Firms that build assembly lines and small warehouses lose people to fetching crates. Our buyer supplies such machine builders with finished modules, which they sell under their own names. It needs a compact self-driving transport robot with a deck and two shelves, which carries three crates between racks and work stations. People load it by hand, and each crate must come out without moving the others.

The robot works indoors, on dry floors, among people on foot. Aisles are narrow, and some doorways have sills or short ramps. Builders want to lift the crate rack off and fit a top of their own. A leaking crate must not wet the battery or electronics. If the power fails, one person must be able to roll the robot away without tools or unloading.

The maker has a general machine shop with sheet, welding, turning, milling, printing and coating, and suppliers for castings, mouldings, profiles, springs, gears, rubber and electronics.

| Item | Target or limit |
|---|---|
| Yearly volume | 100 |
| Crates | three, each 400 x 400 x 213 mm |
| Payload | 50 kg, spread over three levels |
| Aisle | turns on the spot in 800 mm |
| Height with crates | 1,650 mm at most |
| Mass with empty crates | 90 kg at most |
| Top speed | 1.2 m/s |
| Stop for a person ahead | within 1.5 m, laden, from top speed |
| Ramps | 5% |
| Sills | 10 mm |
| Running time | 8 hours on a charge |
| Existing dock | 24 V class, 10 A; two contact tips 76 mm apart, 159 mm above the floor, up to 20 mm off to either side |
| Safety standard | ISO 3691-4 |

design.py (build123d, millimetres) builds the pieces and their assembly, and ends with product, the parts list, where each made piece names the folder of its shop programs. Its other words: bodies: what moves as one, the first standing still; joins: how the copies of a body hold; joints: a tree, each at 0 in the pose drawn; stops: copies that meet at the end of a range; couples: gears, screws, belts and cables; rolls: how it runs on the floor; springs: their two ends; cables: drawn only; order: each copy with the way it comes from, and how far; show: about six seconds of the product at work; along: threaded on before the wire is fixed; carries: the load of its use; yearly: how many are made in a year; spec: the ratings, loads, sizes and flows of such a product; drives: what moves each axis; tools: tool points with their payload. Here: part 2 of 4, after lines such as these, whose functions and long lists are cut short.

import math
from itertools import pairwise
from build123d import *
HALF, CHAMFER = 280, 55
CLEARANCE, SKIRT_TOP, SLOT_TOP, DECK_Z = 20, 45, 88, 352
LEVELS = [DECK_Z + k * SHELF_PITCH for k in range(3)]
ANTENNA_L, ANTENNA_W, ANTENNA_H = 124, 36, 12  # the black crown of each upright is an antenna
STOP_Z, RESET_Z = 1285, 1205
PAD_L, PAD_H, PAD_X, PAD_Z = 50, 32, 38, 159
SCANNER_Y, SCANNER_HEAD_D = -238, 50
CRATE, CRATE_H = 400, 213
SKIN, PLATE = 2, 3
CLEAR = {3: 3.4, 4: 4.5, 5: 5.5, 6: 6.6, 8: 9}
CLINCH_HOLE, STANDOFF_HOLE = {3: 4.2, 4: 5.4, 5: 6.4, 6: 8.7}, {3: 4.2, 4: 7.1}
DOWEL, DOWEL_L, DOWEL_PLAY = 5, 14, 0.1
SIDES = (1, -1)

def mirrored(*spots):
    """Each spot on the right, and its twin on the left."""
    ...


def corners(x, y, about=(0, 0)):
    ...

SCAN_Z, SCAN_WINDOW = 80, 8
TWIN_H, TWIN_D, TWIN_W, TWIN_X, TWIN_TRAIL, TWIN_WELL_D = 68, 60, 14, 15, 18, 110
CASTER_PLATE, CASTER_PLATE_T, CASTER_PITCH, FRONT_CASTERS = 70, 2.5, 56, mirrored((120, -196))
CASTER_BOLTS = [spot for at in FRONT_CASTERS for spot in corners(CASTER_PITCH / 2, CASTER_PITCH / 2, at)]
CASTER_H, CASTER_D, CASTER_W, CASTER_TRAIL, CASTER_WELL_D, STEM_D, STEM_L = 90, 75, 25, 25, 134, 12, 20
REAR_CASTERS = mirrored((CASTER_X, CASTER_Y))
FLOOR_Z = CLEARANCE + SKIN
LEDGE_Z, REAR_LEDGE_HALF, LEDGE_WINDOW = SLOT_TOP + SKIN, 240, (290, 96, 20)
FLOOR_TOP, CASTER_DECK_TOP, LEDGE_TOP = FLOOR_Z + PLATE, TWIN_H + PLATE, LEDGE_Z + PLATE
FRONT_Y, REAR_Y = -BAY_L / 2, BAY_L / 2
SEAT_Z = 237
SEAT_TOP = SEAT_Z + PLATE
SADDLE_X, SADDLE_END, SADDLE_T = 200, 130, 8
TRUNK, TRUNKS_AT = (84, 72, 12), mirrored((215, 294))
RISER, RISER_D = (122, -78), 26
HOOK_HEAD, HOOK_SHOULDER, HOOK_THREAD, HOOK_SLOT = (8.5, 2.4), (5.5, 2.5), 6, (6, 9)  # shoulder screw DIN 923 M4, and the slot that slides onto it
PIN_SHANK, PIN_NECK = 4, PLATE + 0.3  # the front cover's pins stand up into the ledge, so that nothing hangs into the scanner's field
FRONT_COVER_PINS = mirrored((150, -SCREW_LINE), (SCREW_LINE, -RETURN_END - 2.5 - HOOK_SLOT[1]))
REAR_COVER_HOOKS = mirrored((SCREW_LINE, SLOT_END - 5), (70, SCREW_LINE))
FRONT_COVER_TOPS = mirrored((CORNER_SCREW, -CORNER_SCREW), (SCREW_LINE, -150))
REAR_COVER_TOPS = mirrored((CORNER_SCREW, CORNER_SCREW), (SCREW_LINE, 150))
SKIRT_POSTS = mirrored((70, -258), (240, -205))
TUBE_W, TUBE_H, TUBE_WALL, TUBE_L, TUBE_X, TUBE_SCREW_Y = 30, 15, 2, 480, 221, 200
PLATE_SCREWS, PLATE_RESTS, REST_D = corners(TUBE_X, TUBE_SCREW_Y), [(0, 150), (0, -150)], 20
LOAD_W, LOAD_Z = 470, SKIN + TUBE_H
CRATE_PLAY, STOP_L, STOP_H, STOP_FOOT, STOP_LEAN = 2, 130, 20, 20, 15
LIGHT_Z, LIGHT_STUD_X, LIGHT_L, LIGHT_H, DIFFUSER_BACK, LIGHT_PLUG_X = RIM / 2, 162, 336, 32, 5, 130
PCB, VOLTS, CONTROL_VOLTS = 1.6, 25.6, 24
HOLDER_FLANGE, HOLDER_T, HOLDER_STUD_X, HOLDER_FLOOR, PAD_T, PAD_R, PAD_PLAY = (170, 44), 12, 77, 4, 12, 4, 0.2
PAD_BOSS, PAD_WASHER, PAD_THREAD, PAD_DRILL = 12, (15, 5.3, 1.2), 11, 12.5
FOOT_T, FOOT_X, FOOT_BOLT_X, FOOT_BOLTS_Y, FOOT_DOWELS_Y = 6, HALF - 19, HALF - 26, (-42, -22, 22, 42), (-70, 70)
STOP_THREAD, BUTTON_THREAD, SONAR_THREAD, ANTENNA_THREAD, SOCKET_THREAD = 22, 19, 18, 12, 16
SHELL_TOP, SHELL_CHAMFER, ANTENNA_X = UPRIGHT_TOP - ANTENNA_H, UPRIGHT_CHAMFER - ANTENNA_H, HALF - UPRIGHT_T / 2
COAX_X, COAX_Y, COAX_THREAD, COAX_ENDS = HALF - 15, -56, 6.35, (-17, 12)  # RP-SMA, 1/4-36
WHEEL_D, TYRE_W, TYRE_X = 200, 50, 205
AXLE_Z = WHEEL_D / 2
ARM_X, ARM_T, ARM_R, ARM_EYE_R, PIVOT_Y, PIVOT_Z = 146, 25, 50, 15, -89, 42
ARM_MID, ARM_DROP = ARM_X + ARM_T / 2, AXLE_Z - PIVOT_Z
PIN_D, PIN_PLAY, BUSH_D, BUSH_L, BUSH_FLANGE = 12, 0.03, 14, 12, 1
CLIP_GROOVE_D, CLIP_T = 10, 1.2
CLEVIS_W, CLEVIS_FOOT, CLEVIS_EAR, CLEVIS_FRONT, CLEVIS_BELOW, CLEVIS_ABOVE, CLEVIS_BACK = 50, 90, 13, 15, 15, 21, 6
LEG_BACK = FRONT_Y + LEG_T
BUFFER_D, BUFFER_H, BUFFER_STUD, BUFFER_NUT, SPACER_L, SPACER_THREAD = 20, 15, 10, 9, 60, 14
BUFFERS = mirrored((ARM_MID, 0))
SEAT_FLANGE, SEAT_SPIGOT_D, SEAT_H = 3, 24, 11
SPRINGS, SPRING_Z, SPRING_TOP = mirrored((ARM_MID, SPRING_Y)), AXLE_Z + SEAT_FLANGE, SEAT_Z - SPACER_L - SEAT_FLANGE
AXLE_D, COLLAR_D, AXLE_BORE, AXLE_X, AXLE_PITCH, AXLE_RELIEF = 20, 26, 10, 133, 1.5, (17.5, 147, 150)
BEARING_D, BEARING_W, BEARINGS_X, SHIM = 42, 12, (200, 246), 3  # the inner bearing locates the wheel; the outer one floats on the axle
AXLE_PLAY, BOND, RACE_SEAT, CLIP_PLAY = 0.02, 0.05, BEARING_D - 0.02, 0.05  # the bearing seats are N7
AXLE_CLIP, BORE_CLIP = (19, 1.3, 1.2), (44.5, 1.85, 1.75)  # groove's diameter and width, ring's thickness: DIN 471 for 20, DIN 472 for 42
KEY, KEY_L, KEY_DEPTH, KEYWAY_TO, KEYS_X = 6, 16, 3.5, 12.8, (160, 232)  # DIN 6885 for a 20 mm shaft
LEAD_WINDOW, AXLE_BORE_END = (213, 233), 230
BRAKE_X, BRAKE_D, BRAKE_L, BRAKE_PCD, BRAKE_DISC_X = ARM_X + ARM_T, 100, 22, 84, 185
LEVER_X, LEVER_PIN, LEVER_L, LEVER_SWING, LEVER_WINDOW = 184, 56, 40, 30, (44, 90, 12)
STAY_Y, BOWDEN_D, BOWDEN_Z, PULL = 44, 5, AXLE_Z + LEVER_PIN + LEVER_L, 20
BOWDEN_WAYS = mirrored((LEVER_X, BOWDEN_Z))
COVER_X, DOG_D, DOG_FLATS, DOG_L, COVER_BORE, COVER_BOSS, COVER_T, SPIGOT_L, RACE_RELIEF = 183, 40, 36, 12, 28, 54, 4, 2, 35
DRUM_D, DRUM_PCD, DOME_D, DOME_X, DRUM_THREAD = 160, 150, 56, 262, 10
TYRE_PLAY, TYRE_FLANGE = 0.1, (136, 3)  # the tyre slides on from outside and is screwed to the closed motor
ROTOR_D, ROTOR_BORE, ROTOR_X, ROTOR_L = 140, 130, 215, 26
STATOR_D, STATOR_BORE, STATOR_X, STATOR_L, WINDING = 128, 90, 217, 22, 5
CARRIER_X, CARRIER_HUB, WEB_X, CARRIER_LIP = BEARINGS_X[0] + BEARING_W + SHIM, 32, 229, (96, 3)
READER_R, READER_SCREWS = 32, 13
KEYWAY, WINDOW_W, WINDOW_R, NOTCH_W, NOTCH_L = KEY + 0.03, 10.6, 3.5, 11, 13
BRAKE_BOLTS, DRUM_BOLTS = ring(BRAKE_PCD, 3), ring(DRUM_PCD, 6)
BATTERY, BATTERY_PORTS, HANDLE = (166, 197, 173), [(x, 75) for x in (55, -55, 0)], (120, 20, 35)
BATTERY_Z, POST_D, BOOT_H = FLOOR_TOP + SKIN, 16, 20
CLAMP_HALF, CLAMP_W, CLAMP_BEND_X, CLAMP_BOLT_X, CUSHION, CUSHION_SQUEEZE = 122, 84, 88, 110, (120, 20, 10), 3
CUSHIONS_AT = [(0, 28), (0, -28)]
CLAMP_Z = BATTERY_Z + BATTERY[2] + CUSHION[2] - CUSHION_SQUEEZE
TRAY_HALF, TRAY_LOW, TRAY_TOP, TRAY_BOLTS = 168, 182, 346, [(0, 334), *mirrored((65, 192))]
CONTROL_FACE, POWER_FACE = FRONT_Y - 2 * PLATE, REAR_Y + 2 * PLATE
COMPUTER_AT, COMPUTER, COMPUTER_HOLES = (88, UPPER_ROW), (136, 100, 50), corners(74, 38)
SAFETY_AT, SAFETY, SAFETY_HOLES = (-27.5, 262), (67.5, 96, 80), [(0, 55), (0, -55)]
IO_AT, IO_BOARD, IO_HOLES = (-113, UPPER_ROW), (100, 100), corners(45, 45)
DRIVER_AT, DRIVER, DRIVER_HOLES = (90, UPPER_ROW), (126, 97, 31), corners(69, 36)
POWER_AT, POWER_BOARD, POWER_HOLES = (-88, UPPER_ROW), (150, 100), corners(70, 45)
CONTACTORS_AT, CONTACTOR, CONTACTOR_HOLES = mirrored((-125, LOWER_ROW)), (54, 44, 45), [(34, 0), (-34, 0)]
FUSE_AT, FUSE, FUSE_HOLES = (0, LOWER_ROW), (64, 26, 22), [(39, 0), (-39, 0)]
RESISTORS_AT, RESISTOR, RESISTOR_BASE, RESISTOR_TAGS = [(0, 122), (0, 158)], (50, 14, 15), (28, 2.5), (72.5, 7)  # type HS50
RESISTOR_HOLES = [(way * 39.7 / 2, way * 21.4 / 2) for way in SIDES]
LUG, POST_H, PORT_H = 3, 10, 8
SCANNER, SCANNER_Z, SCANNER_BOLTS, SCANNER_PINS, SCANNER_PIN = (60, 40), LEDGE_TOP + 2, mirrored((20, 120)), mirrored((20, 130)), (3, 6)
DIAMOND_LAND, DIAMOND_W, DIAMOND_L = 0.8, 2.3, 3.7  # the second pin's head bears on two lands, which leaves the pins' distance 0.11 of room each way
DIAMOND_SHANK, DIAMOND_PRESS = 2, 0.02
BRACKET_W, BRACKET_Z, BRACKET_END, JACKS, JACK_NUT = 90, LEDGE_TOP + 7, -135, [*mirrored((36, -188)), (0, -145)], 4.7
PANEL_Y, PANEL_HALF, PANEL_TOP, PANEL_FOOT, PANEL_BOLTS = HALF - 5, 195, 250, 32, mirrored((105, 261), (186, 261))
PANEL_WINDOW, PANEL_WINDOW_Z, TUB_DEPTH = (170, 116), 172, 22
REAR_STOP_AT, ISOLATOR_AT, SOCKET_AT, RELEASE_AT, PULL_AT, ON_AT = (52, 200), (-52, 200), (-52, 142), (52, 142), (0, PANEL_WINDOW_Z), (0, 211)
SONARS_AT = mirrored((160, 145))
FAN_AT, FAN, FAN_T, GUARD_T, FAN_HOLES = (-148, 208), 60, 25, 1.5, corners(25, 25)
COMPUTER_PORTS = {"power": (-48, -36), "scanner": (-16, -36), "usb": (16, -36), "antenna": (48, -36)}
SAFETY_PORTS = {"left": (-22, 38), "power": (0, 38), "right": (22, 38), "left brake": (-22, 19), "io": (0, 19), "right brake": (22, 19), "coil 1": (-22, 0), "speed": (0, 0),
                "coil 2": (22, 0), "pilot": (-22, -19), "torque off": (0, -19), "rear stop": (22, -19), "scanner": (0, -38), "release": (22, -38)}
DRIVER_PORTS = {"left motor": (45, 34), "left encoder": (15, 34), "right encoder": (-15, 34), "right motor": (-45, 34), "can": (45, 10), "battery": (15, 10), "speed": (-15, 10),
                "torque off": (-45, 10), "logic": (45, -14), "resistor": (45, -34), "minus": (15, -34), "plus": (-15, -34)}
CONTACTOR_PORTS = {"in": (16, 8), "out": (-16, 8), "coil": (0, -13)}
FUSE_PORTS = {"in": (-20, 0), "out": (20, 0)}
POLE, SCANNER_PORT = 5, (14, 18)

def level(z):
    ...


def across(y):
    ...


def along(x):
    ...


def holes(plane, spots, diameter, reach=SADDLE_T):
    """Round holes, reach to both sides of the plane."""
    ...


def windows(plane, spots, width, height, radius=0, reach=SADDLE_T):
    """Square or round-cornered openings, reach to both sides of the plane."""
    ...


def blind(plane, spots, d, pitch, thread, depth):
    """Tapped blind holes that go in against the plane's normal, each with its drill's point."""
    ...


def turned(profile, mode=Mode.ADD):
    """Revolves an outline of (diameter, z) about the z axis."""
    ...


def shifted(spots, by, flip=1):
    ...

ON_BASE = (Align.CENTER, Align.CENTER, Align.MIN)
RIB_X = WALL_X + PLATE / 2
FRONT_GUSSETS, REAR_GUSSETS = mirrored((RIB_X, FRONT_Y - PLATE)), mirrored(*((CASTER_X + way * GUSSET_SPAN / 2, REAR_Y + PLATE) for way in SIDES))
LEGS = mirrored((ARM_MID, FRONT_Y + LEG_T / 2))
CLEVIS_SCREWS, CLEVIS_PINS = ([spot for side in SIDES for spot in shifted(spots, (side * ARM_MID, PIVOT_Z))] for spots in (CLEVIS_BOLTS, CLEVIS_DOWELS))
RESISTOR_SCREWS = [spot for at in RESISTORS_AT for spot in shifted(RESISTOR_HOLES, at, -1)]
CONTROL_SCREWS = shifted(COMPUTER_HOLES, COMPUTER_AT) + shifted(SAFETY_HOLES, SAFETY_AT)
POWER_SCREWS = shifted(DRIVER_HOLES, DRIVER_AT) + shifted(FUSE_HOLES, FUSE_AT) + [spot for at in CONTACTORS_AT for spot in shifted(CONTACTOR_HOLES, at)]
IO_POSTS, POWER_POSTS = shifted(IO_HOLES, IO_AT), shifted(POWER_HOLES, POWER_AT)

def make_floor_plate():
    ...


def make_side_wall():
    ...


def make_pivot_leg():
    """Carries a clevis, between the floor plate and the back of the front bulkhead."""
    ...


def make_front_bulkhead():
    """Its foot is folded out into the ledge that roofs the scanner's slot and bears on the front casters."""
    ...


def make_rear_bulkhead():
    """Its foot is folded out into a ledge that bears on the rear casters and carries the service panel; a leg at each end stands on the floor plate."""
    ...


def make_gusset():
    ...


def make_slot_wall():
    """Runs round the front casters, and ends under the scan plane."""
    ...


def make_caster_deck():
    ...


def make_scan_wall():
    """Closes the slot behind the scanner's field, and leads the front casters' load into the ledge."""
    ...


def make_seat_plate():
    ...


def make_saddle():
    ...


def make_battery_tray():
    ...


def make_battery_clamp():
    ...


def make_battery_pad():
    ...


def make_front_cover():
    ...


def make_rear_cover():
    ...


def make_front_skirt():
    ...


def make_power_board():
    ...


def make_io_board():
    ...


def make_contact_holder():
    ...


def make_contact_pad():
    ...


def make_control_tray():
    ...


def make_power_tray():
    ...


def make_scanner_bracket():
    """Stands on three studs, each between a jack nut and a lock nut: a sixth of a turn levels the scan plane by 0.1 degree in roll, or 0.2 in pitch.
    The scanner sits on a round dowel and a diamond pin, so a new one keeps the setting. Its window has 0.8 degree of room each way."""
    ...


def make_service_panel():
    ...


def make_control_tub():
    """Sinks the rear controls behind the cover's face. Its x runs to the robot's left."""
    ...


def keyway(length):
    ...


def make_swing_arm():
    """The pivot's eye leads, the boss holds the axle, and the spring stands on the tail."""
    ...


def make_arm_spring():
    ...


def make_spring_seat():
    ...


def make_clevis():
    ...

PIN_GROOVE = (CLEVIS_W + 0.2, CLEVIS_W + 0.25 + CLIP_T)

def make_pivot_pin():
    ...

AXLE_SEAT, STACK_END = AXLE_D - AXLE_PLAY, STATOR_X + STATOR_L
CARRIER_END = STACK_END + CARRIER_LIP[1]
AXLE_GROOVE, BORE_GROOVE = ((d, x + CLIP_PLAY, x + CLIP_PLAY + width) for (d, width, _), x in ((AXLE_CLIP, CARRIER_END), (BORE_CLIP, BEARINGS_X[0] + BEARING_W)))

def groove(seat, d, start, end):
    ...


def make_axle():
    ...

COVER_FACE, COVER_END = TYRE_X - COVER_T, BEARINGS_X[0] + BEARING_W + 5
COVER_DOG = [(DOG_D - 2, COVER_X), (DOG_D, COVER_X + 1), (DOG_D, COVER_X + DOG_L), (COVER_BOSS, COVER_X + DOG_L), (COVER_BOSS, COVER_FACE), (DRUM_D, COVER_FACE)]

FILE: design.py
COVER_SPIGOT = [(COVER_BOSS - 1, COVER_END), (COVER_BOSS, COVER_END - 0.5), (COVER_BOSS, TYRE_X + SPIGOT_L), (ROTOR_D - 1, TYRE_X + SPIGOT_L),
                (ROTOR_D, TYRE_X + SPIGOT_L - 0.5), (ROTOR_D, TYRE_X), (DRUM_D, TYRE_X)]
COVER_SEAT = [(BEARING_D + 1, COVER_END), (RACE_SEAT, COVER_END - 0.5), (RACE_SEAT, BEARINGS_X[0]), (RACE_RELIEF, BEARINGS_X[0]), (RACE_RELIEF, BEARINGS_X[0] - 1),
              (COVER_BORE, BEARINGS_X[0] - 1), (COVER_BORE, COVER_X)]


def make_hub_cover():
    with BuildPart() as p:
        turned([*COVER_DOG, *COVER_SPIGOT[::-1], *COVER_SEAT])
        groove(COVER_BORE, *BORE_GROOVE)
        windows(level(COVER_X), mirrored((DOG_FLATS / 2 + 5, 0)), 10, DOG_D, reach=DOG_L)  # these flats drive the brake's disc
        holes(level(COVER_FACE), DRUM_BOLTS, CLEAR[4])
    return p.part


TYRE_END = TYRE_X + TYRE_W
DRUM_BACK, RACE_END = TYRE_END - TYRE_FLANGE[1], BEARINGS_X[1] + BEARING_W
DRUM_OUTSIDE = [(DRUM_D - 1, TYRE_X), (DRUM_D, TYRE_X + 0.5), (DRUM_D, DRUM_BACK - 1)]
DRUM_DOME = [(DOME_D - 4, DOME_X), (DOME_D, DOME_X - 2), (DOME_D, DRUM_BACK), (DRUM_D - 2, DRUM_BACK)]
DRUM_INSIDE = [(ROTOR_D + 1, TYRE_X), (ROTOR_D + BOND, TYRE_X + 0.5), (ROTOR_D + BOND, ROTOR_X + ROTOR_L), (ROTOR_BORE + 4, ROTOR_X + ROTOR_L), (ROTOR_BORE + 4, BEARINGS_X[1]),
               (BEARING_D + 1, BEARINGS_X[1]), (RACE_SEAT, BEARINGS_X[1] + 0.5), (RACE_SEAT, RACE_END), (RACE_RELIEF, RACE_END), (RACE_RELIEF, DOME_X)]


def make_hub_drum():
    """The hub cover is screwed to its mouth, and the tyre to its back."""
    with BuildPart() as p:
        turned([*DRUM_OUTSIDE, *DRUM_DOME[::-1], *DRUM_INSIDE[::-1]])
        blind(Plane((0, 0, TYRE_X), x_dir=(1, 0, 0), z_dir=(0, 0, -1)), DRUM_BOLTS, 4, 0.7, DRUM_THREAD, DRUM_THREAD + 2)
        blind(level(DRUM_BACK), DRUM_BOLTS, 4, 0.7, DRUM_THREAD, DRUM_THREAD + 2)
    return p.part


CARRIER_L = CARRIER_END - CARRIER_X
CARRIER_INNER = [(CARRIER_HUB, CARRIER_X), (CARRIER_HUB, WEB_X), (STATOR_BORE - 1, WEB_X), (STATOR_BORE - BOND, WEB_X + 0.5), (STATOR_BORE - BOND, STACK_END), (CARRIER_LIP[0], STACK_END)]
READER_HOLES = mirrored((READER_SCREWS, READER_R))


def make_stator_carrier():
    with BuildPart() as p:
        turned([*CARRIER_INNER, (CARRIER_LIP[0], CARRIER_END), (AXLE_D, CARRIER_END), (AXLE_D, CARRIER_X + 0.5), (AXLE_D + 1, CARRIER_X)])
        keyway(CARRIER_END)
        windows(level(CARRIER_X), [(-CARRIER_HUB / 2, 0)], CARRIER_HUB, NOTCH_W, reach=NOTCH_L)  # way of the leads
        holes(level(WEB_X), READER_HOLES, 3, CARRIER_L)
    return p.part


# ---- Bought parts of the drives and casters
def make_ring(outside, bore, height):
    with BuildPart() as p:
        Cylinder(outside / 2, height, align=ON_BASE)
        Cylinder(bore / 2, height, align=ON_BASE, mode=Mode.SUBTRACT)
    return p.part


def make_stator():
    with BuildPart() as p:
        with BuildSketch():
            Circle(STATOR_D / 2)
            Circle(STATOR_BORE / 2, mode=Mode.SUBTRACT)
            with PolarLocations(STATOR_D / 2, 18, 10):
                Rectangle(6, 2.5, mode=Mode.SUBTRACT)
        extrude(amount=STATOR_L)
        with BuildSketch(level(-WINDING)):
            with PolarLocations(55, 18):
                Rectangle(10, 15)
        extrude(amount=STATOR_L + 2 * WINDING)
    return p.part


def make_rotor():
    with BuildPart() as p:
        with BuildSketch():
            Circle(ROTOR_D / 2)
            Circle(ROTOR_BORE / 2 - 0.3, mode=Mode.SUBTRACT)
            with PolarLocations(ROTOR_BORE / 2, 20):
                Rectangle(4, 2, mode=Mode.SUBTRACT)
        extrude(amount=ROTOR_L)
    return p.part


def make_tyre():
    with BuildPart() as p:
        Cylinder(WHEEL_D / 2, TYRE_W, align=ON_BASE)
        fillet(p.edges().filter_by(GeomType.CIRCLE), 8)
        Cylinder((DRUM_D + TYRE_PLAY) / 2, TYRE_W - TYRE_FLANGE[1], align=ON_BASE, mode=Mode.SUBTRACT)
        holes(level(TYRE_W), [(0, 0)], TYRE_FLANGE[0])
        holes(level(TYRE_W), DRUM_BOLTS, CLEAR[4])
    return p.part


def make_brake_body():
    """A fork on its rim holds the release lever, and a stay on either side takes the sheath of a cable."""
    disc, middle, eye = BRAKE_DISC_X - BRAKE_X, level(LEVER_X - BRAKE_X), -LEVER_PIN - LEVER_L
    with BuildPart() as p:
        turned([(DOG_D + 4, 0), (BRAKE_D, 0), (BRAKE_D, BRAKE_L), (DOG_D + 4, BRAKE_L), (DOG_D + 4, disc + 5.2), (64, disc + 5.2), (64, disc - 0.2), (DOG_D + 4, disc - 0.2)])
        with BuildSketch(middle):
            with Locations(*((eye - 7, way * STAY_Y) for way in SIDES)):
                Rectangle(-eye, 6, align=(Align.MIN, Align.CENTER))
            with Locations((2 - LEVER_PIN, 0)):
                Rectangle(14, 14)
        extrude(amount=6, both=True)
        windows(middle, [(-BRAKE_D / 2 - 10, 0)], 20, 20, reach=2.1)
        with Locations((-LEVER_PIN, 0, LEVER_X - BRAKE_X)):
            Cylinder(2.5, 12)
        holes(Plane.XZ, [(eye, LEVER_X - BRAKE_X)], BOWDEN_D + 0.2, BRAKE_D)
        holes(Plane.XY, BRAKE_BOLTS, 5, 12)
    return p.part


def make_brake_lever():
    """Its cam lifts the brake's armature. It stands on its pin."""
    with BuildPart() as p:
        with BuildSketch():
            with Locations((-LEVER_L / 2, 0)):
                SlotCenterToCenter(LEVER_L, 10)
        extrude(amount=2, both=True)
        holes(Plane.XY, [(0, 0), (-LEVER_L, 0)], 5.1)
    return p.part


def make_brake_disc():
    with BuildPart() as p:
        Cylinder(31, 5, align=ON_BASE)
        with BuildSketch():
            Circle(DOG_D / 2 + 0.1)
            Rectangle(DOG_FLATS + 0.15, 2 * DOG_D, mode=Mode.INTERSECT)
        extrude(amount=5, mode=Mode.SUBTRACT)
    return p.part


def make_encoder_head():
    with BuildPart() as p:
        Box(2 * READER_SCREWS + 8, 14, LUG, align=ON_BASE)
        Box(16, 14, WEB_X - COVER_END - 1, align=ON_BASE)
        holes(Plane.XY, mirrored((READER_SCREWS, 0)), CLEAR[3])
    return p.part


def make_key():
    with BuildPart() as p:
        with BuildSketch(along(AXLE_D / 2 - KEY_DEPTH)):
            SlotOverall(KEY_L, KEY, rotation=90)
        extrude(amount=KEY)
    return p.part


def make_bush():
    with BuildPart() as p:
        turned([(PIN_D + 0.03, -BUSH_FLANGE), (20, -BUSH_FLANGE), (20, 0), (BUSH_D, 0), (BUSH_D, BUSH_L - BUSH_FLANGE), (PIN_D + 0.03, BUSH_L - BUSH_FLANGE)])
    return p.part


def make_lead_sleeve():
    outside, bore, end = AXLE_BORE - 0.1, AXLE_BORE - 1, LEAD_WINDOW[0] - 6
    with BuildPart() as p:
        turned([(bore, AXLE_X - 1), (AXLE_BORE + 4, AXLE_X - 1), (AXLE_BORE + 4, AXLE_X), (outside, AXLE_X), (outside, end), (bore, end)])
    return p.part


def make_axle_clip():
    d, _, thick = AXLE_CLIP
    with BuildPart() as p:
        with BuildSketch():
            Circle(d / 2 + 2.6)
            Circle(d / 2, mode=Mode.SUBTRACT)
            Rectangle(d, 2, align=(Align.MIN, Align.CENTER), mode=Mode.SUBTRACT)
        extrude(amount=thick)
    return p.part


def make_bore_clip():
    d, _, thick = BORE_CLIP
    with BuildPart() as p:
        with BuildSketch():
            Circle(d / 2)
            Circle(d / 2 - 4.1, mode=Mode.SUBTRACT)
            Rectangle(d, 12, align=(Align.MIN, Align.CENTER), mode=Mode.SUBTRACT)
        extrude(amount=thick)
    return p.part


def make_upper_buffer():
    with BuildPart() as p:
        turned([(0, -BUFFER_STUD), (6, -BUFFER_STUD), (6, 0), (BUFFER_D, 0), (BUFFER_D, BUFFER_H), (0, BUFFER_H)])
    return p.part


def make_buffer_spacer():
    with BuildPart() as p:
        with BuildSketch():
            RegularPolygon(6.5, 6, major_radius=False)
        extrude(amount=SPACER_L)
        for z in (0, SPACER_L):
            holes(level(z), [(0, 0)], 6, SPACER_THREAD)
    return p.part


def make_lower_buffer():
    with BuildPart() as p:
        turned([(0, BUFFER_NUT), (6, BUFFER_NUT), (6, 0), (BUFFER_D, 0), (BUFFER_D, BUFFER_H), (0, BUFFER_H)])
    return p.part


def make_plate_rest():
    with BuildPart() as p:
        turned([(0, 0), (REST_D, 0), (REST_D - 4, TUBE_H), (0, TUBE_H)])
    return p.part


def make_clip():
    with BuildPart() as p:
        with BuildSketch():
            Circle(10)
            Circle(CLIP_GROOVE_D / 2, mode=Mode.SUBTRACT)
            Rectangle(12, 8.5, align=(Align.MIN, Align.CENTER), mode=Mode.SUBTRACT)
        extrude(amount=CLIP_T)
    return p.part


CASTER_DROP, TWIN_DROP = CASTER_H - CASTER_D / 2, TWIN_H - TWIN_D / 2


def make_caster_plate():
    with BuildPart() as p:
        with BuildSketch():
            RectangleRounded(CASTER_PLATE, CASTER_PLATE, 6)
        extrude(amount=-CASTER_PLATE_T)
        turned([(0, -1), (10, -1), (10, -22.1), (14, -22.1), (13, -24), (0, -24)])
        holes(Plane.XY, corners(CASTER_PITCH / 2, CASTER_PITCH / 2), CLEAR[5])
    return p.part


def make_twin_fork():
    """The swivel's bearing lies between the two wheels."""
    web, end = TWIN_X - TWIN_W / 2 - 0.1, TWIN_X + TWIN_W / 2 + 0.1
    with BuildPart() as p:
        turned([(10.1, -2.6), (44, -2.6), (44, -6), (15, -6), (15, -22), (10.1, -22)])
        with BuildSketch(Plane.YZ):
            Polygon((5.5, -5), (20, -5), (TWIN_TRAIL + 8, -TWIN_DROP), (TWIN_TRAIL - 8, -TWIN_DROP), (8, -21), (5.5, -21), align=None)
            with Locations((TWIN_TRAIL, -TWIN_DROP)):
                Circle(8)
        extrude(amount=web, both=True)
        with Locations(Plane((0, TWIN_TRAIL, -TWIN_DROP), z_dir=(1, 0, 0))):
            Cylinder(4, 2 * end)
            with Locations((0, 0, end + 0.5), (0, 0, -end - 0.5)):
                Cylinder(6, 1)
    return p.part


def make_caster_stem():
    with BuildPart() as p:
        turned([(0, STEM_L), (STEM_D, STEM_L), (STEM_D, -4), (46, -4), (46, -6), (42, -8.5), (12, -8.5), (12, -11.7), (18, -11.7), (16, -13.5), (0, -13.5)])
        with BuildSketch():
            RegularPolygon(11, 6, major_radius=False)
        extrude(amount=-4)
    return p.part


def make_caster_fork():
    cheek = CASTER_W / 2 + 0.5
    with BuildPart() as p:
        turned([(12.1, -8.6), (46, -8.6), (46, -11.6), (12.1, -11.6)])
        with BuildSketch(along(cheek), along(-cheek - 2.5)):
            Polygon((-16, -10), (16, -10), (CASTER_TRAIL + 9, -CASTER_DROP), (CASTER_TRAIL - 8, -CASTER_DROP - 4), align=None)
            with Locations((CASTER_TRAIL, -CASTER_DROP)):
                Circle(10)
        extrude(amount=2.5)
        with BuildSketch(Plane.YZ):
            with Locations((CASTER_TRAIL, -CASTER_DROP)):
                Circle(4)
        extrude(amount=cheek + 4, both=True)
    return p.part


def make_caster_wheel(diameter, width):
    with BuildPart() as p:
        Cylinder(diameter / 2, width)
        fillet(p.edges().filter_by(GeomType.CIRCLE), width // 4)
        Cylinder(4.03, width, mode=Mode.SUBTRACT)
    return p.part


def housing(size, spots, ports):
    """A case on a mounting plate, with a socket for each lead on its face."""
    xs, ys = zip(*spots)
    with BuildSketch() as plate:
        RectangleRounded(max(size[0], 2 * max(xs) + 12), max(size[1], 2 * max(ys) + 12), 3)
    extrude(plate.sketch, LUG)
    with BuildSketch() as case:
        RectangleRounded(*size[:2], 3)
    extrude(case.sketch, size[2])
    with BuildSketch(level(size[2])) as sockets:
        with Locations(*ports.values()):
            Rectangle(16, 12)
    extrude(sockets.sketch, PORT_H)
    holes(Plane.XY, spots, CLEAR[4])


def make_computer():
    with BuildPart() as p:
        housing(COMPUTER, COMPUTER_HOLES, COMPUTER_PORTS)
        windows(level(COMPUTER[2]), [(10 * k, 20) for k in range(-5, 6)], 6, 80, reach=12)
    return p.part


def make_safety_controller():
    with BuildPart() as p:
        housing(SAFETY, SAFETY_HOLES, SAFETY_PORTS)
    return p.part


def make_servo_driver():
    with BuildPart() as p:
        housing(DRIVER, DRIVER_HOLES, DRIVER_PORTS)
    return p.part


def make_contactor():
    with BuildPart() as p:
        housing(CONTACTOR, CONTACTOR_HOLES, CONTACTOR_PORTS)
    return p.part


def make_main_fuse():
    with BuildPart() as p:
        housing(FUSE, FUSE_HOLES, FUSE_PORTS)
    return p.part


def make_resistor():
    """Its tags are drawn in their insulating sleeves."""
    with BuildPart() as p:
        Box(*RESISTOR, align=ON_BASE)
        Box(RESISTOR[0], *RESISTOR_BASE, align=ON_BASE)
        with Locations((0, 0, RESISTOR[2] / 2)):
            Cylinder(RESISTOR_TAGS[1] / 2, RESISTOR_TAGS[0], rotation=(0, 90, 0))
        holes(Plane.XY, RESISTOR_HOLES, 3.2)
    return p.part


def make_battery():
    """Its handle stands over its middle, so that it lifts out level."""
    length, width, height = HANDLE
    with BuildPart() as p:
        Box(*BATTERY, align=ON_BASE)
        fillet(p.edges(), 5)
        with Locations(*((x, y, BATTERY[2]) for x, y in BATTERY_PORTS)):
            Cylinder(POST_D / 2, PORT_H, align=ON_BASE)
        with BuildSketch(Plane.XZ):
            with Locations((0, BATTERY[2])):
                RectangleRounded(length, 2 * height, 12)
                RectangleRounded(length - 20, 2 * height - 18, 8, mode=Mode.SUBTRACT)
        extrude(amount=width / 2, both=True)
    return p.part


def make_terminal_boot():
    bore = POST_D - 0.6  # it is stretched over its post
    with BuildPart() as p:
        turned([(bore, 0), (bore + 5, 0), (bore + 5, BOOT_H - 6), (10, BOOT_H), (6, BOOT_H), (6, BOOT_H - 3), (bore, BOOT_H - 8)])
    return p.part


def make_scanner():
    """Hangs upside down: the case above the ledge, the head in the slot, the beam's window over the caster deck."""
    tip, top, foot = (z - SCANNER_Z for z in (SKIRT_TOP + 2, SCAN_Z + SCAN_WINDOW / 2, SCAN_Z - SCAN_WINDOW / 2))
    with BuildPart() as p:
        with BuildSketch():
            RectangleRounded(SCANNER[0], SCANNER[0], 5)
        extrude(amount=SCANNER[1])
        turned([(0, 0), (SCANNER_HEAD_D, 0), (SCANNER_HEAD_D, top), (SCANNER_HEAD_D - 2, top), (SCANNER_HEAD_D - 3, foot), (SCANNER_HEAD_D - 2, foot),
                (SCANNER_HEAD_D - 8, tip + 3), (SCANNER_HEAD_D - 14, tip), (0, tip)])
        with Locations(*((x, y, SCANNER[1]) for x, y in mirrored(SCANNER_PORT))):
            Cylinder(7, PORT_H, align=ON_BASE)
        holes(across(SCANNER[0] / 2), [(x, z - SCANNER_Z) for x, z in SCANNER_BOLTS], 4, 9)
        holes(across(SCANNER[0] / 2), [(x, z - SCANNER_Z) for x, z in SCANNER_PINS], SCANNER_PIN[0] + 0.05, 4)
    return p.part


def make_fan():
    with BuildPart() as p:
        with BuildSketch():
            RectangleRounded(FAN, FAN, 4)
            Circle(FAN / 2 - 1.5, mode=Mode.SUBTRACT)
            Circle(12)
            with PolarLocations(20, 7):
                Rectangle(22, 4, rotation=25)
        extrude(amount=FAN_T)
        holes(Plane.XY, FAN_HOLES, CLEAR[4], FAN_T)
    return p.part


def make_fan_guard():
    with BuildPart() as p:
        with BuildSketch():
            RectangleRounded(FAN, FAN, 4)
            for radius in (28, 21, 14):
                Circle(radius, mode=Mode.SUBTRACT)
                Circle(radius - 5)
            for turn in (45, -45):
                Rectangle(FAN, 2, rotation=turn)
            Circle(4, mode=Mode.SUBTRACT)
        extrude(amount=GUARD_T)
        holes(Plane.XY, FAN_HOLES, CLEAR[4])
    return p.part


BUTTON_DEPTH, SONAR_DEPTH, SOCKET_DEPTH, ISOLATOR_BODY, ANTENNA_DEPTH = 22, 45, 30, (44, 30), 14
SOCKET_TAIL, SOCKET_H, PLUG_L, PLUG_PORT = 14, 16, 40, 6
PULL_DEPTH, PULL_ROD, PULL_COLLAR, PULL_CABLE_X = 32, 8, (14, -8, -4), 4


def panel_part(thread, depth, front):
    """A part with a threaded barrel that goes through a panel; z = 0 is the panel's face."""
    with BuildPart() as p:
        turned([(0, -depth), (thread, -depth), (thread, 0), *front])
    return p.part


def make_stop_button():
    return panel_part(STOP_THREAD, BUTTON_DEPTH, [(27, 0), (27, 3), (18, 5), (18, 10), (29, 10), (29, 16), (25, 19), (14, 21), (0, 21)])


def make_push_button():
    return panel_part(BUTTON_THREAD, BUTTON_DEPTH, [(25, 0), (25, 1), (22, 2.5), (17, 2.5), (17, 1.5), (16, 1.5), (16, 3), (0, 3)])


def make_selector_switch():
    with BuildPart() as p:
        turned([(0, -BUTTON_DEPTH), (BUTTON_THREAD, -BUTTON_DEPTH), (BUTTON_THREAD, 0), (25, 0), (25, 1), (22, 2.5), (0, 2.5)])
        Box(5, 18, 14, align=ON_BASE)
    return p.part


def make_sonar():
    return panel_part(SONAR_THREAD, SONAR_DEPTH, [(24, 0), (24, 5), (16, 5), (16, 4), (0, 4)])


def make_charge_socket():
    return panel_part(STOP_THREAD, SOCKET_DEPTH, [(30, 0), (30, 4), (20, 4), (20, 14), (16, 14), (16, 2), (0, 2)])


def make_antenna():
    """A flat radome on a hollow stud; its sloped ends carry on the upright's chamfers."""
    half = ANTENNA_L / 2
    with BuildPart() as p:
        with BuildSketch(Plane.YZ) as outline:
            Polygon((-half, 0), (half, 0), (half, 2), (half - ANTENNA_H + 2, ANTENNA_H), (ANTENNA_H - 2 - half, ANTENNA_H), (-half, 2), align=None)
            fillet(outline.vertices().group_by(Axis.Y)[-1], 20)
        extrude(amount=ANTENNA_W / 2, both=True)
        Cylinder(ANTENNA_THREAD / 2, ANTENNA_DEPTH, align=(Align.CENTER, Align.CENTER, Align.MAX))
    return p.part


def make_coax_socket():
    low, high = COAX_ENDS
    with BuildPart() as p:
        turned([(0, low), (COAX_THREAD, low), (COAX_THREAD, high), (0, high)])
        with BuildSketch():
            RegularPolygon(4, 6, major_radius=False)
        extrude(amount=3)
    return p.part


def make_release_bush():
    """Both brakes' cables leave its back."""
    (collar, low, high), bore = PULL_COLLAR, PULL_ROD + 0.1
    with BuildPart() as p:
        turned([(0, -PULL_DEPTH), (STOP_THREAD, -PULL_DEPTH), (STOP_THREAD, 0), (28, 0), (28, 3), (bore, 3), (bore, high), (collar + 0.2, high),
                (collar + 0.2, low - PULL - 1), (0, low - PULL - 1)])
        holes(level(-PULL_DEPTH), mirrored((PULL_CABLE_X, 0)), BOWDEN_D + 0.2)
    return p.part


def make_release_handle():
    """Pulled, it lifts both brakes without power, and a twist locks it there."""
    collar, low, high = PULL_COLLAR
    with BuildPart() as p:
        turned([(0, low - PULL), (collar, low - PULL), (collar, high - PULL), (PULL_ROD, high - PULL), (PULL_ROD, 3), (12, 3), (12, 20), (0, 20)])
        with BuildSketch(level(18)):
            SlotOverall(44, 12)
        extrude(amount=8)
    return p.part


def make_isolator():
    with BuildPart() as p:
        turned([(0, -ISOLATOR_BODY[1]), (ISOLATOR_BODY[0], -ISOLATOR_BODY[1]), (ISOLATOR_BODY[0], 0), (STOP_THREAD, 0), (STOP_THREAD, 12), (0, 12)])
        Box(6, 19, 28, align=ON_BASE)
    return p.part


def make_module_socket():
    with BuildPart() as p:
        turned([(0, -SOCKET_TAIL), (SOCKET_THREAD, -SOCKET_TAIL), (SOCKET_THREAD, 0), (15, 0), (15, SOCKET_H), (12, SOCKET_H), (12, 6), (0, 6)])
        with BuildSketch():
            RegularPolygon(9, 6, major_radius=False)
        extrude(amount=4)
    return p.part


def make_module_plug():
    """The leads of the buttons and shelves latch into four sockets in its head."""
    with BuildPart() as p:
        turned([(0, -8), (12, -8), (12, 0), (18, 0), (18, PLUG_L - 22), (28, PLUG_L - 17), (28, PLUG_L - 4), (0, PLUG_L - 4)])
        with BuildSketch(level(PLUG_L)):
            with Locations(*corners(PLUG_PORT, PLUG_PORT)):
                Circle(4.5)
        extrude(amount=-4)
    return p.part


def make_ring_terminal():
    with BuildPart() as p:
        with BuildSketch():
            Circle(5.5)
            Rectangle(6, 14, align=(Align.CENTER, Align.MIN))
            Circle(2.65, mode=Mode.SUBTRACT)
        extrude(amount=1)
        with Locations((0, 15, 3.5)):
            Cylinder(3.5, 10, rotation=(90, 0, 0))
    return p.part


def make_grommet(hole, sheet, wall=2, lap=2):
    bore, rim_d = hole - 2 * wall, hole + 2 * lap
    with BuildPart() as p:
        turned([(bore, -1.5), (rim_d, -1.5), (rim_d, 0), (hole, 0), (hole, sheet), (rim_d, sheet), (rim_d, sheet + 1.5), (bore, sheet + 1.5)])
    return p.part


def make_trunk_grommet():
    width, height, radius = TRUNK
    with BuildPart() as p:
        for z, thick, lap in ((-1.5, 1.5, 2), (0, PLATE, 0), (PLATE, 1.5, 2)):
            with BuildSketch(level(z)):
                RectangleRounded(width + 2 * lap, height + 2 * lap, radius + lap)
                RectangleRounded(width - 4, height - 4, radius - 2, mode=Mode.SUBTRACT)
            extrude(amount=thick)
    return p.part

def make_crate():
    """Ribbed stacking crate with a hooded grip at each end."""
    rib, stand, band, grip = 4, 12, CRATE_H - 38, CRATE_H - 72
    side, lip = CRATE / 2 - stand, CRATE / 2 - 0.5
    with BuildPart() as p:
        with BuildSketch():
            RectangleRounded(CRATE - 2 * stand, CRATE - 2 * stand, 6)
        extrude(amount=CRATE_H)
        for z, thick in ((0, rib), (band, rib), (CRATE_H - 8, 8)):
            with BuildSketch(level(z)):
                RectangleRounded(CRATE, CRATE, 8)
            extrude(amount=thick)
        with BuildSketch():
            with Locations((-150, 0), (-62, 0), (62, 0), (150, 0)):
                Rectangle(rib, CRATE - 1)
            with Locations((0, -150), (0, -95), (0, 0), (0, 95), (0, 150)):
                Rectangle(CRATE - 1, rib)
            with Locations(*corners(CRATE / 2 - 12.5, CRATE / 2 - 12.5)):
                RectangleRounded(24, 24, 8)
        extrude(amount=CRATE_H - 1)
        Box(rib, CRATE - stand, grip, align=ON_BASE)
        with Locations((0, 0, band)):
            Box(120, CRATE, rib, align=ON_BASE, mode=Mode.SUBTRACT)
        with BuildSketch(Plane.YZ):
            Polygon((lip, grip), (lip, grip + 8), (side, grip + 52), (-side, grip + 52), (-lip, grip + 8), (-lip, grip), align=None)
        extrude(amount=62, both=True)
        with BuildSketch(level(3)):
            RectangleRounded(CRATE - 2 * stand - 5, CRATE - 2 * stand - 5, 4)
        extrude(amount=CRATE_H, mode=Mode.SUBTRACT)
        with BuildSketch(Plane.YZ):
            Polygon((side, grip), (lip - 2.5, grip), (lip - 2.5, grip + 8), (side, grip + 42), align=None)
            mirror(about=Plane.YZ)
        extrude(amount=58, both=True, mode=Mode.SUBTRACT)
    return p.part


# ---- Fasteners
def make_screw(d, length, button=True):
    """ISO 7380 button head, or ISO 4762 cap screw."""
    head, height, key = ({3: (5.7, 1.65, 2), 4: (7.6, 2.2, 2.5), 5: (9.5, 2.75, 3), 6: (10.5, 3.3, 4), 8: (14, 4.4, 5)} if button else
                         {3: (5.5, 3, 2.5), 4: (7, 4, 3), 5: (8.5, 5, 4), 6: (10, 6, 5), 8: (13, 8, 6)})[d]
    crown = [(head, 0.15 * height), (0.9 * head, 0.4 * height), (0.4 * head, height)] if button else [(head, 0.9 * height), (0.9 * head, height)]
    with BuildPart() as p:
        turned([(0, -length), (0.8 * d, -length), (d, 0.1 * d - length), (d, 0), (head, 0), *crown, (0, height)])
        with BuildSketch(level(height)):
            RegularPolygon(key / 2, 6, major_radius=False)
        extrude(amount=-0.55 * height, mode=Mode.SUBTRACT)
    return p.part


def make_nut(d, flats, height, collar=0):
    with BuildPart() as p:
        with BuildSketch():
            RegularPolygon(flats / 2, 6, major_radius=False)
        extrude(amount=height)
        if collar:
            Cylinder(0.47 * flats, height + collar, align=ON_BASE)
        holes(Plane.XY, [(0, 0)], d, height + collar)
    return p.part


def make_clinch_nut(d):
    body, height = {3: (6.3, 1.5), 4: (7.9, 2), 5: (8.7, 2), 6: (11, 4)}[d]
    with BuildPart() as p:
        turned([(d, -0.9), (CLINCH_HOLE[d], -0.9), (CLINCH_HOLE[d], 0), (body, 0), (body, height), (d, height)])
    return p.part


def make_cover_hook():
    (head, height), (shoulder, neck) = HOOK_HEAD, HOOK_SHOULDER
    with BuildPart() as p:
        turned([(0, -HOOK_THREAD), (4, -HOOK_THREAD), (4, 0), (shoulder, 0), (shoulder, neck), (head, neck), (head, neck + height), (0, neck + height)])
        windows(level(neck + height), [(0, 0)], head, 1.2, reach=1.2)
    return p.part


def make_cover_pin():
    (head, height), shoulder = HOOK_HEAD, HOOK_SHOULDER[0]
    with BuildPart() as p:
        turned([(0, -SKIN), (PIN_SHANK, -SKIN), (PIN_SHANK, 0), (shoulder, 0), (shoulder, PIN_NECK), (head - 1, PIN_NECK), (head, PIN_NECK + 0.5), (head, PIN_NECK + height), (0, PIN_NECK + height)])
    return p.part


def make_dowel(d=DOWEL, length=DOWEL_L):
    with BuildPart() as p:
        turned([(0, 0), (0.8 * d, 0), (d, 0.1 * d), (d, length - 0.1 * d), (0.8 * d, length), (0, length)])
    return p.part


def make_diamond_pin():
    """It is pressed into the bracket up to its head, with the lands up and down, square to the line between the two pins."""
    d, shank, tip = SCANNER_PIN[0], DIAMOND_SHANK + DIAMOND_PRESS, PLATE + DIAMOND_L
    land = (DIAMOND_LAND / 2, math.sqrt(d**2 - DIAMOND_LAND**2) / 2)
    with BuildPart() as p:
        turned([(0, 0), (shank - 0.6, 0), (shank, 0.3), (shank, PLATE), (d, PLATE), (d, tip - 0.5), (d - 1, tip), (0, tip)])
        with BuildSketch(level(PLATE)):
            Polygon((land[0], -land[1]), (d, -land[1]), (d, land[1]), land, (DIAMOND_W / 2, 0), align=None)
            mirror(about=Plane.YZ)
        extrude(amount=DIAMOND_L, mode=Mode.SUBTRACT)
    return p.part


def make_stud(d, length):
    with BuildPart() as p:
        Cylinder(d / 2, length, align=ON_BASE)
    return p.part


# ---- Places
UP, DOWN, FORE, AFT, RIGHT, LEFT = (0, 0, 1), (0, 0, -1), (0, -1, 0), (0, 1, 0), (1, 0, 0), (-1, 0, 0)


def at(point, way=UP):
    """Puts a piece's origin at the point, with its z axis that way; on a wall its y axis points up."""
    return Plane(point, x_dir=Vector(UP).cross(Vector(way)) if way[2] == 0 else RIGHT, z_dir=way).location


def flat(spots, z, way=UP):
    return [at((x, y, z), way) for x, y in spots]


def wall(spots, y, way):
    return [at((x, y, z), way) for x, z in spots]


def flank(spots, x, way):
    """On the right and the left upright; way is 1 outward, -1 inward."""
    return [at((side * x, side * y, z), (side * way, 0, 0)) for side in SIDES for y, z in spots]


def hub(side, x=0, spot=(0, 0), way=1):
    """On a wheel's axis, x from the robot's middle, looking outward or inward."""
    return Plane((side * x, 0, AXLE_Z), x_dir=DOWN, z_dir=(side, 0, 0)).location * at((*spot, 0), (0, 0, way))


def hubs(x=0, spots=((0, 0),), way=1):
    return [hub(side, x, spot, way) for side in SIDES for spot in spots]


def pivot(side, x, way):
    return at((side * x, PIVOT_Y, PIVOT_Z), (side * way, 0, 0))


TURNED_OVER = [Location(), Location((0, 0, 0), (0, 180, 0))]
TURNED_ROUND = [Location(), Location((0, 0, 0), (0, 0, 180))]
INSIDE_FRONT, PANEL_BACK = SKIN - HALF, PANEL_Y - PLATE
TUB_BACK = PANEL_BACK - TUB_DEPTH
TUB_FACE = TUB_BACK + SKIN
LIGHT_BACK = INSIDE_FRONT + DIFFUSER_BACK + PCB
HOLDER_BACK = INSIDE_FRONT + HOLDER_T
TERMINAL_Y = HOLDER_BACK + PAD_WASHER[2]
LIGHT_STUDS = mirrored(*((LIGHT_STUD_X, z + LIGHT_Z) for z in LEVELS))
PADS, HOLDER_STUDS = mirrored((PAD_X, PAD_Z)), mirrored((HOLDER_STUD_X, PAD_Z))
SOCKETS, TWIN_WHEELS = mirrored((FOOT_X, 0)), [(x + side * TWIN_X, y + TWIN_TRAIL, TWIN_D / 2) for x, y in FRONT_CASTERS for side in SIDES]
COAX_SOCKETS, ANTENNAS = mirrored((COAX_X, COAX_Y)), mirrored((ANTENNA_X, 0))
CRATE_STOPS = [Pos(Z=z + LOAD_Z + SKIN) * Rot(Z=turn) * Pos(X=CRATE / 2 + CRATE_PLAY) for z in LEVELS for turn in range(0, 360, 90)]
IO_FACE, POWER_BOARD_FACE = CONTROL_FACE + PLATE - POST_H, POWER_FACE - PLATE + POST_H

if __name__ == "__main__":
    m3x8, m4x8, m4x10, m5x8, m5x12, m6x10 = (make_screw(*size) for size in ((3, 8), (4, 8), (4, 10), (5, 8), (5, 12), (6, 10)))
    clinch_m3, clinch_m4, clinch_m5, clinch_m6 = (make_clinch_nut(d) for d in CLINCH_HOLE)
    stop_button, push_button, resistor, dowel, spacer = make_stop_button(), make_push_button(), make_resistor(), make_dowel(), make_buffer_spacer()

    def copies(piece, places):
        return [place * piece for place in places]

    assembly = Compound(children=[
        Location() * make_floor_plate(),  # Floor plate-1
        *copies(make_side_wall(), flat(mirrored((RIB_X, 0)), 0)),  # Side wall
        Location() * make_slot_wall(),  # Slot wall-1
        Location() * make_caster_deck(),  # Caster deck-1
        Location() * make_scan_wall(),  # Scan wall-1
        Location() * make_front_bulkhead(),  # Front bulkhead-1
        Location() * make_rear_bulkhead(),  # Rear bulkhead-1
        *copies(make_gusset(), [place * TURNED_ROUND[1] for place in flat(FRONT_GUSSETS, LEDGE_TOP)] + flat(REAR_GUSSETS, LEDGE_TOP)),  # Gusset
        *copies(make_pivot_leg(), flat(LEGS, 0)),  # Pivot leg
        *copies(make_seat_plate(), [Pos(Z=SEAT_Z + PLATE / 2) * turn for turn in TURNED_OVER]),  # Seat plate
        *copies(make_saddle(), [Pos(Z=DECK_Z - SADDLE_T / 2) * turn for turn in TURNED_OVER]),  # Saddle
        at((0, 0, FLOOR_TOP)) * make_battery_tray(),  # Battery tray-1
        *copies(make_grommet(RISER_D, PLATE), flat(mirrored(RISER), SEAT_Z)),  # Riser grommet
        *copies(make_trunk_grommet(), wall(TRUNKS_AT, FRONT_Y, FORE) + wall(TRUNKS_AT, REAR_Y, AFT)),  # Trunk grommet
        *copies(make_grommet(RISER_D, PLATE), wall(BOWDEN_WAYS, REAR_Y, AFT)),  # Release grommet
        *copies(make_stud(5, 25), flat(JACKS, LEDGE_Z)),  # Jack stud
        *copies(clinch_m5, flat(PANEL_BOLTS, LEDGE_Z, DOWN)),  # Rear ledge nut
        *copies(clinch_m5, wall(TRAY_BOLTS, FRONT_Y, AFT) + wall(TRAY_BOLTS, REAR_Y, FORE)),  # Tray nut
        *copies(clinch_m5, flat(mirrored((CLAMP_BOLT_X, 0)), SEAT_Z, DOWN)),  # Seat nut
        *copies(clinch_m3, wall(RESISTOR_SCREWS, REAR_Y, FORE)),  # Resistor nut
        *copies(dowel, flat([(side * FOOT_X, y) for side in SIDES for y in FOOT_DOWELS_Y], DECK_Z - SADDLE_T)),  # Foot dowel

        *copies(clinch_m5, flat(CASTER_BOLTS, CASTER_DECK_TOP)),  # Caster nut
        *copies(make_caster_plate(), flat(FRONT_CASTERS, TWIN_H)),  # Caster plate
        *copies(make_twin_fork(), flat(FRONT_CASTERS, TWIN_H)),  # Twin fork
        *copies(make_caster_wheel(TWIN_D, TWIN_W), [at(centre, RIGHT) for centre in TWIN_WHEELS]),  # Twin wheel
        *copies(m5x8, flat(CASTER_BOLTS, TWIN_H - CASTER_PLATE_T, DOWN)),  # Caster screw
        *copies(make_caster_stem(), flat(REAR_CASTERS, CASTER_H)),  # Caster stem
        *copies(make_caster_fork(), flat(REAR_CASTERS, CASTER_H)),  # Caster fork
        *copies(make_caster_wheel(CASTER_D, CASTER_W), [at((x, y + CASTER_TRAIL, CASTER_D / 2), RIGHT) for x, y in REAR_CASTERS]),  # Caster wheel
        *copies(make_nut(STEM_D, 18, 10.8, 3.6), flat(REAR_CASTERS, LEDGE_TOP)),  # Stem nut

        *copies(make_swing_arm(), [hub(1, ARM_X), hub(1, -BRAKE_X)]),  # Swing arm
        *copies(make_bush(), [pivot(side, x, way) for side in SIDES for x, way in ((ARM_X, 1), (BRAKE_X, -1))]),  # Pivot bush
        *copies(make_clevis(), [place * TURNED_ROUND[1] for place in flat(mirrored((ARM_MID, PIVOT_Y)), PIVOT_Z)]),  # Clevis
        *copies(dowel, wall(CLEVIS_PINS, FRONT_Y + 1, AFT)),  # Clevis dowel
        *copies(make_pivot_pin(), [pivot(side, ARM_MID - CLEVIS_W / 2, 1) for side in SIDES]),  # Pivot pin
        *copies(make_clip(), [pivot(side, ARM_MID - CLEVIS_W / 2 + PIN_GROOVE[0], 1) * Rot(Z=-90) for side in SIDES]),  # Pivot clip
        *copies(make_screw(6, 20, False), wall(CLEVIS_SCREWS, LEG_BACK + CLEVIS_EAR, AFT)),  # Clevis screw
        *copies(spacer, flat(BUFFERS, SEAT_Z, DOWN)),  # Buffer spacer
        *copies(make_upper_buffer(), flat(BUFFERS, SEAT_Z - SPACER_L, DOWN)),  # Upper buffer
        *copies(make_lower_buffer(), flat(BUFFERS, FLOOR_TOP)),  # Lower buffer
        *copies(m6x10, flat(BUFFERS, FLOOR_Z, DOWN) + flat(BUFFERS, SEAT_TOP)),  # Buffer screw
        *copies(make_arm_spring(), flat(SPRINGS, SPRING_Z)),  # Arm spring
        *copies(make_spring_seat(), flat(SPRINGS, AXLE_Z) + flat(SPRINGS, SEAT_Z - SPACER_L, DOWN)),  # Spring seat
        *copies(make_screw(6, 20), flat(SPRINGS, AXLE_Z + SEAT_H) + flat(SPRINGS, SEAT_Z - SPACER_L - SEAT_H, DOWN)),  # Seat screw
        *copies(spacer, flat(SPRINGS, SEAT_Z, DOWN)),  # Spring spacer
        *copies(m6x10, flat(SPRINGS, SEAT_TOP)),  # Spacer screw

        *copies(make_axle(), hubs()),  # Axle
        *copies(make_lead_sleeve(), hubs()),  # Lead sleeve
        *copies(make_key(), hubs(KEYS_X[0])),  # Arm key
        *copies(make_key(), hubs(KEYS_X[1])),  # Stator key
        *copies(make_nut(AXLE_D, 30, 10), hubs(ARM_X, way=-1)),  # Axle nut
        *copies(make_brake_body(), hubs(BRAKE_X)),  # Brake body
        *copies(make_brake_disc(), hubs(BRAKE_DISC_X)),  # Brake disc
        *copies(make_brake_lever(), hubs(LEVER_X, [(-LEVER_PIN, 0)])),  # Brake lever
        *copies(make_screw(5, 35, False), hubs(ARM_X, BRAKE_BOLTS, -1)),  # Brake screw
        *copies(make_hub_cover(), hubs()),  # Hub cover
        *copies(make_ring(27, AXLE_D, BEARING_W), [hub(side, x) for side in SIDES for x in BEARINGS_X]),  # Bearing inner ring
        *copies(make_ring(BEARING_D, 27.1, BEARING_W), [hub(side, x) for side in SIDES for x in BEARINGS_X]),  # Bearing outer ring
        *copies(make_bore_clip(), hubs(BORE_GROOVE[1])),  # Bore clip
        *copies(make_ring(COLLAR_D, AXLE_D + 0.1, SHIM), hubs(CARRIER_X - SHIM)),  # Shim
        *copies(make_axle_clip(), hubs(AXLE_GROOVE[1])),  # Axle clip
        *copies(make_stator_carrier(), hubs()),  # Stator carrier
        *copies(make_stator(), hubs(STATOR_X)),  # Stator
        *copies(make_rotor(), hubs(ROTOR_X)),  # Rotor
        *copies(make_ring(COVER_BOSS + 14, COVER_BOSS + BOND, COVER_END - TYRE_X - SPIGOT_L), hubs(TYRE_X + SPIGOT_L)),  # Encoder ring
        *copies(make_encoder_head(), hubs(WEB_X, [(0, READER_R)], -1)),  # Encoder head
        *copies(make_screw(3, 10, False), hubs(WEB_X - LUG, READER_HOLES, -1)),  # Encoder screw
        *copies(make_hub_drum(), hubs()),  # Hub drum
        *copies(make_tyre(), hubs(TYRE_X)),  # Tyre
        *copies(m4x10, hubs(TYRE_END, DRUM_BOLTS)),  # Tyre screw
        *copies(make_screw(4, 12, False), hubs(COVER_FACE, DRUM_BOLTS, -1)),  # Drum screw

        at((0, 0, BATTERY_Z)) * make_battery(),  # Battery-1
        *copies(make_terminal_boot(), flat(BATTERY_PORTS[:2], BATTERY_Z + BATTERY[2])),  # Terminal boot
        *copies(make_battery_pad(), flat(CUSHIONS_AT, CLAMP_Z - CUSHION[2])),  # Battery pad
        Location() * make_battery_clamp(),  # Battery clamp-1
        *copies(m5x8, flat(mirrored((CLAMP_BOLT_X, 0)), SEAT_TOP + PLATE)),  # Clamp screw

        Location() * make_control_tray(),  # Control tray-1
        *copies(make_computer(), wall([COMPUTER_AT], CONTROL_FACE, FORE)),  # Computer
        *copies(make_safety_controller(), wall([SAFETY_AT], CONTROL_FACE, FORE)),  # Safety controller
        *copies(make_io_board(), wall([IO_AT], IO_FACE, FORE)),  # IO board
        Location() * make_power_tray(),  # Power tray-1
        *copies(make_servo_driver(), wall([DRIVER_AT], POWER_FACE, AFT)),  # Servo driver
        *copies(make_contactor(), wall(CONTACTORS_AT, POWER_FACE, AFT)),  # Contactor
        *copies(make_main_fuse(), wall([FUSE_AT], POWER_FACE, AFT)),  # Main fuse
        *copies(resistor, wall(RESISTORS_AT[:1], REAR_Y + PLATE, AFT)),  # Precharge resistor
        *copies(resistor, wall(RESISTORS_AT[1:], REAR_Y + PLATE, AFT)),  # Braking resistor
        *copies(m3x8, wall(RESISTOR_SCREWS, REAR_Y + PLATE + RESISTOR_BASE[1], AFT)),  # Resistor screw
        *copies(make_power_board(), wall([POWER_AT], POWER_BOARD_FACE, AFT)),  # Power board
        *copies(make_ring(STANDOFF_HOLE[3], 3, POST_H), wall(IO_POSTS, CONTROL_FACE + PLATE, FORE) + wall(POWER_POSTS, POWER_FACE - PLATE, AFT)),  # Board standoff
        *copies(m3x8, wall(IO_POSTS, IO_FACE - PCB, FORE) + wall(POWER_POSTS, POWER_BOARD_FACE + PCB, AFT)),  # Board screw
        *copies(m4x8, wall(CONTROL_SCREWS, CONTROL_FACE - LUG, FORE) + wall(POWER_SCREWS, POWER_FACE + LUG, AFT)),  # Unit screw
        *copies(clinch_m4, wall(CONTROL_SCREWS, CONTROL_FACE + PLATE, AFT) + wall(POWER_SCREWS, POWER_FACE - PLATE, FORE)),  # Unit nut
        *copies(m5x8, wall(TRAY_BOLTS, CONTROL_FACE, FORE) + wall(TRAY_BOLTS, POWER_FACE, AFT)),  # Tray screw

        at((0, SCANNER_Y, SCANNER_Z)) * make_scanner(),  # Scanner-1
        Location() * make_scanner_bracket(),  # Scanner bracket-1
        *copies(m4x10, wall(SCANNER_BOLTS, SCANNER_Y + SCANNER[0] / 2 + PLATE, AFT)),  # Scanner screw
        *copies(make_dowel(*SCANNER_PIN), wall(SCANNER_PINS[:1], SCANNER_Y + SCANNER[0] / 2 + PLATE, FORE)),  # Scanner dowel
        *copies(make_diamond_pin(), wall(SCANNER_PINS[1:], SCANNER_Y + SCANNER[0] / 2 + PLATE, FORE)),  # Scanner diamond pin
        *copies(make_nut(5, 8, JACK_NUT), flat(JACKS, BRACKET_Z, DOWN)),  # Jack nut
        *copies(make_nut(5, 8, JACK_NUT, 1.5), flat(JACKS, BRACKET_Z + PLATE)),  # Bracket nut

        Location() * make_service_panel(),  # Service panel-1
        at((0, TUB_BACK, PANEL_WINDOW_Z), AFT) * make_control_tub(),  # Control tub-1
        *copies(make_isolator(), wall([ISOLATOR_AT], TUB_BACK, AFT)),  # Isolator
        *copies(make_charge_socket(), wall([SOCKET_AT], TUB_FACE, AFT)),  # Charge socket
        *copies(make_selector_switch(), wall([RELEASE_AT], TUB_FACE, AFT)),  # Brake release switch
        *copies(push_button, wall([ON_AT], TUB_FACE, AFT)),  # Power button
        *copies(make_release_bush(), wall([PULL_AT], TUB_FACE, AFT)),  # Release bush
        *copies(make_release_handle(), wall([PULL_AT], TUB_FACE, AFT)),  # Release handle
        *copies(make_sonar(), wall(SONARS_AT, PANEL_Y, AFT)),  # Ultrasonic sensor
        *copies(make_fan(), wall([FAN_AT], PANEL_BACK, FORE)),  # Fan
        *copies(make_fan_guard(), wall([FAN_AT], PANEL_BACK - FAN_T, FORE)),  # Fan guard
        *copies(make_screw(4, 35), wall(shifted(FAN_HOLES, FAN_AT), PANEL_Y, AFT)),  # Fan screw
        *copies(make_nut(4, 7, 3.2, 1.8), wall(shifted(FAN_HOLES, FAN_AT), PANEL_BACK - FAN_T - GUARD_T, FORE)),  # Fan nut
        *copies(m5x8, flat(PANEL_BOLTS, LEDGE_TOP + PLATE)),  # Panel screw
        *copies(stop_button, flank([(0, STOP_Z)], HALF, 1) + wall([REAR_STOP_AT], TUB_FACE, AFT)),  # Stop button
        *copies(push_button, flank([(0, RESET_Z)], HALF, 1)),  # Reset button
        *copies(make_nut(STOP_THREAD, 27, 4), flank([(0, STOP_Z)], HALF - SKIN, -1) + wall([REAR_STOP_AT, SOCKET_AT], TUB_BACK, FORE) + wall([ISOLATOR_AT], TUB_FACE, AFT)
                + wall([PULL_AT], TUB_BACK, FORE)),  # Panel nut M22
        *copies(make_nut(BUTTON_THREAD, 22, 4), flank([(0, RESET_Z)], HALF - SKIN, -1) + wall([RELEASE_AT, ON_AT], TUB_BACK, FORE)),  # Panel nut M19
        *copies(make_nut(SONAR_THREAD, 24, 4), wall(SONARS_AT, PANEL_BACK, FORE)),  # Panel nut M18
        *copies(make_nut(ANTENNA_THREAD, 17, 4), flat(ANTENNAS, SHELL_TOP - SKIN, DOWN)),  # Panel nut M12

        Location() * make_front_cover(),  # Front cover-1
        Location() * make_rear_cover(),  # Rear cover-1
        Location() * make_front_skirt(),  # Front skirt-1
        *copies(clinch_m4, flat(FRONT_COVER_TOPS + REAR_COVER_TOPS, DECK_Z - SKIN, DOWN)),  # Cover nut
        *copies(make_cover_hook(), flat(REAR_COVER_HOOKS, FLOOR_Z, DOWN)),  # Cover hook
        *copies(make_cover_pin(), flat(FRONT_COVER_PINS, LEDGE_Z)),  # Cover pin
        *copies(make_ring(STANDOFF_HOLE[4], 4, SKIRT_TOP - FLOOR_TOP), flat(SKIRT_POSTS, SKIRT_TOP, DOWN)),  # Skirt standoff
        *copies(m4x10, flat(SKIRT_POSTS, FLOOR_Z, DOWN)),  # Skirt screw
        at((0, INSIDE_FRONT, PAD_Z), FORE) * make_contact_holder(),  # Contact holder-1
        *copies(make_contact_pad(), wall(PADS, HOLDER_BACK - HOLDER_FLOOR, FORE)),  # Contact pad
        *copies(make_ring(*PAD_WASHER), wall(PADS, HOLDER_BACK, AFT)),  # Pad washer
        *copies(make_ring_terminal(), wall(PADS, TERMINAL_Y, AFT)),  # Ring terminal
        *copies(m5x12, wall(PADS, TERMINAL_Y + 1, AFT)),  # Pad screw
        *copies(make_stud(4, 20), wall(HOLDER_STUDS, -HALF, AFT)),  # Holder stud
        *copies(make_nut(4, 7, 3.2, 1.8), wall(HOLDER_STUDS, HOLDER_BACK, AFT)),  # Holder nut
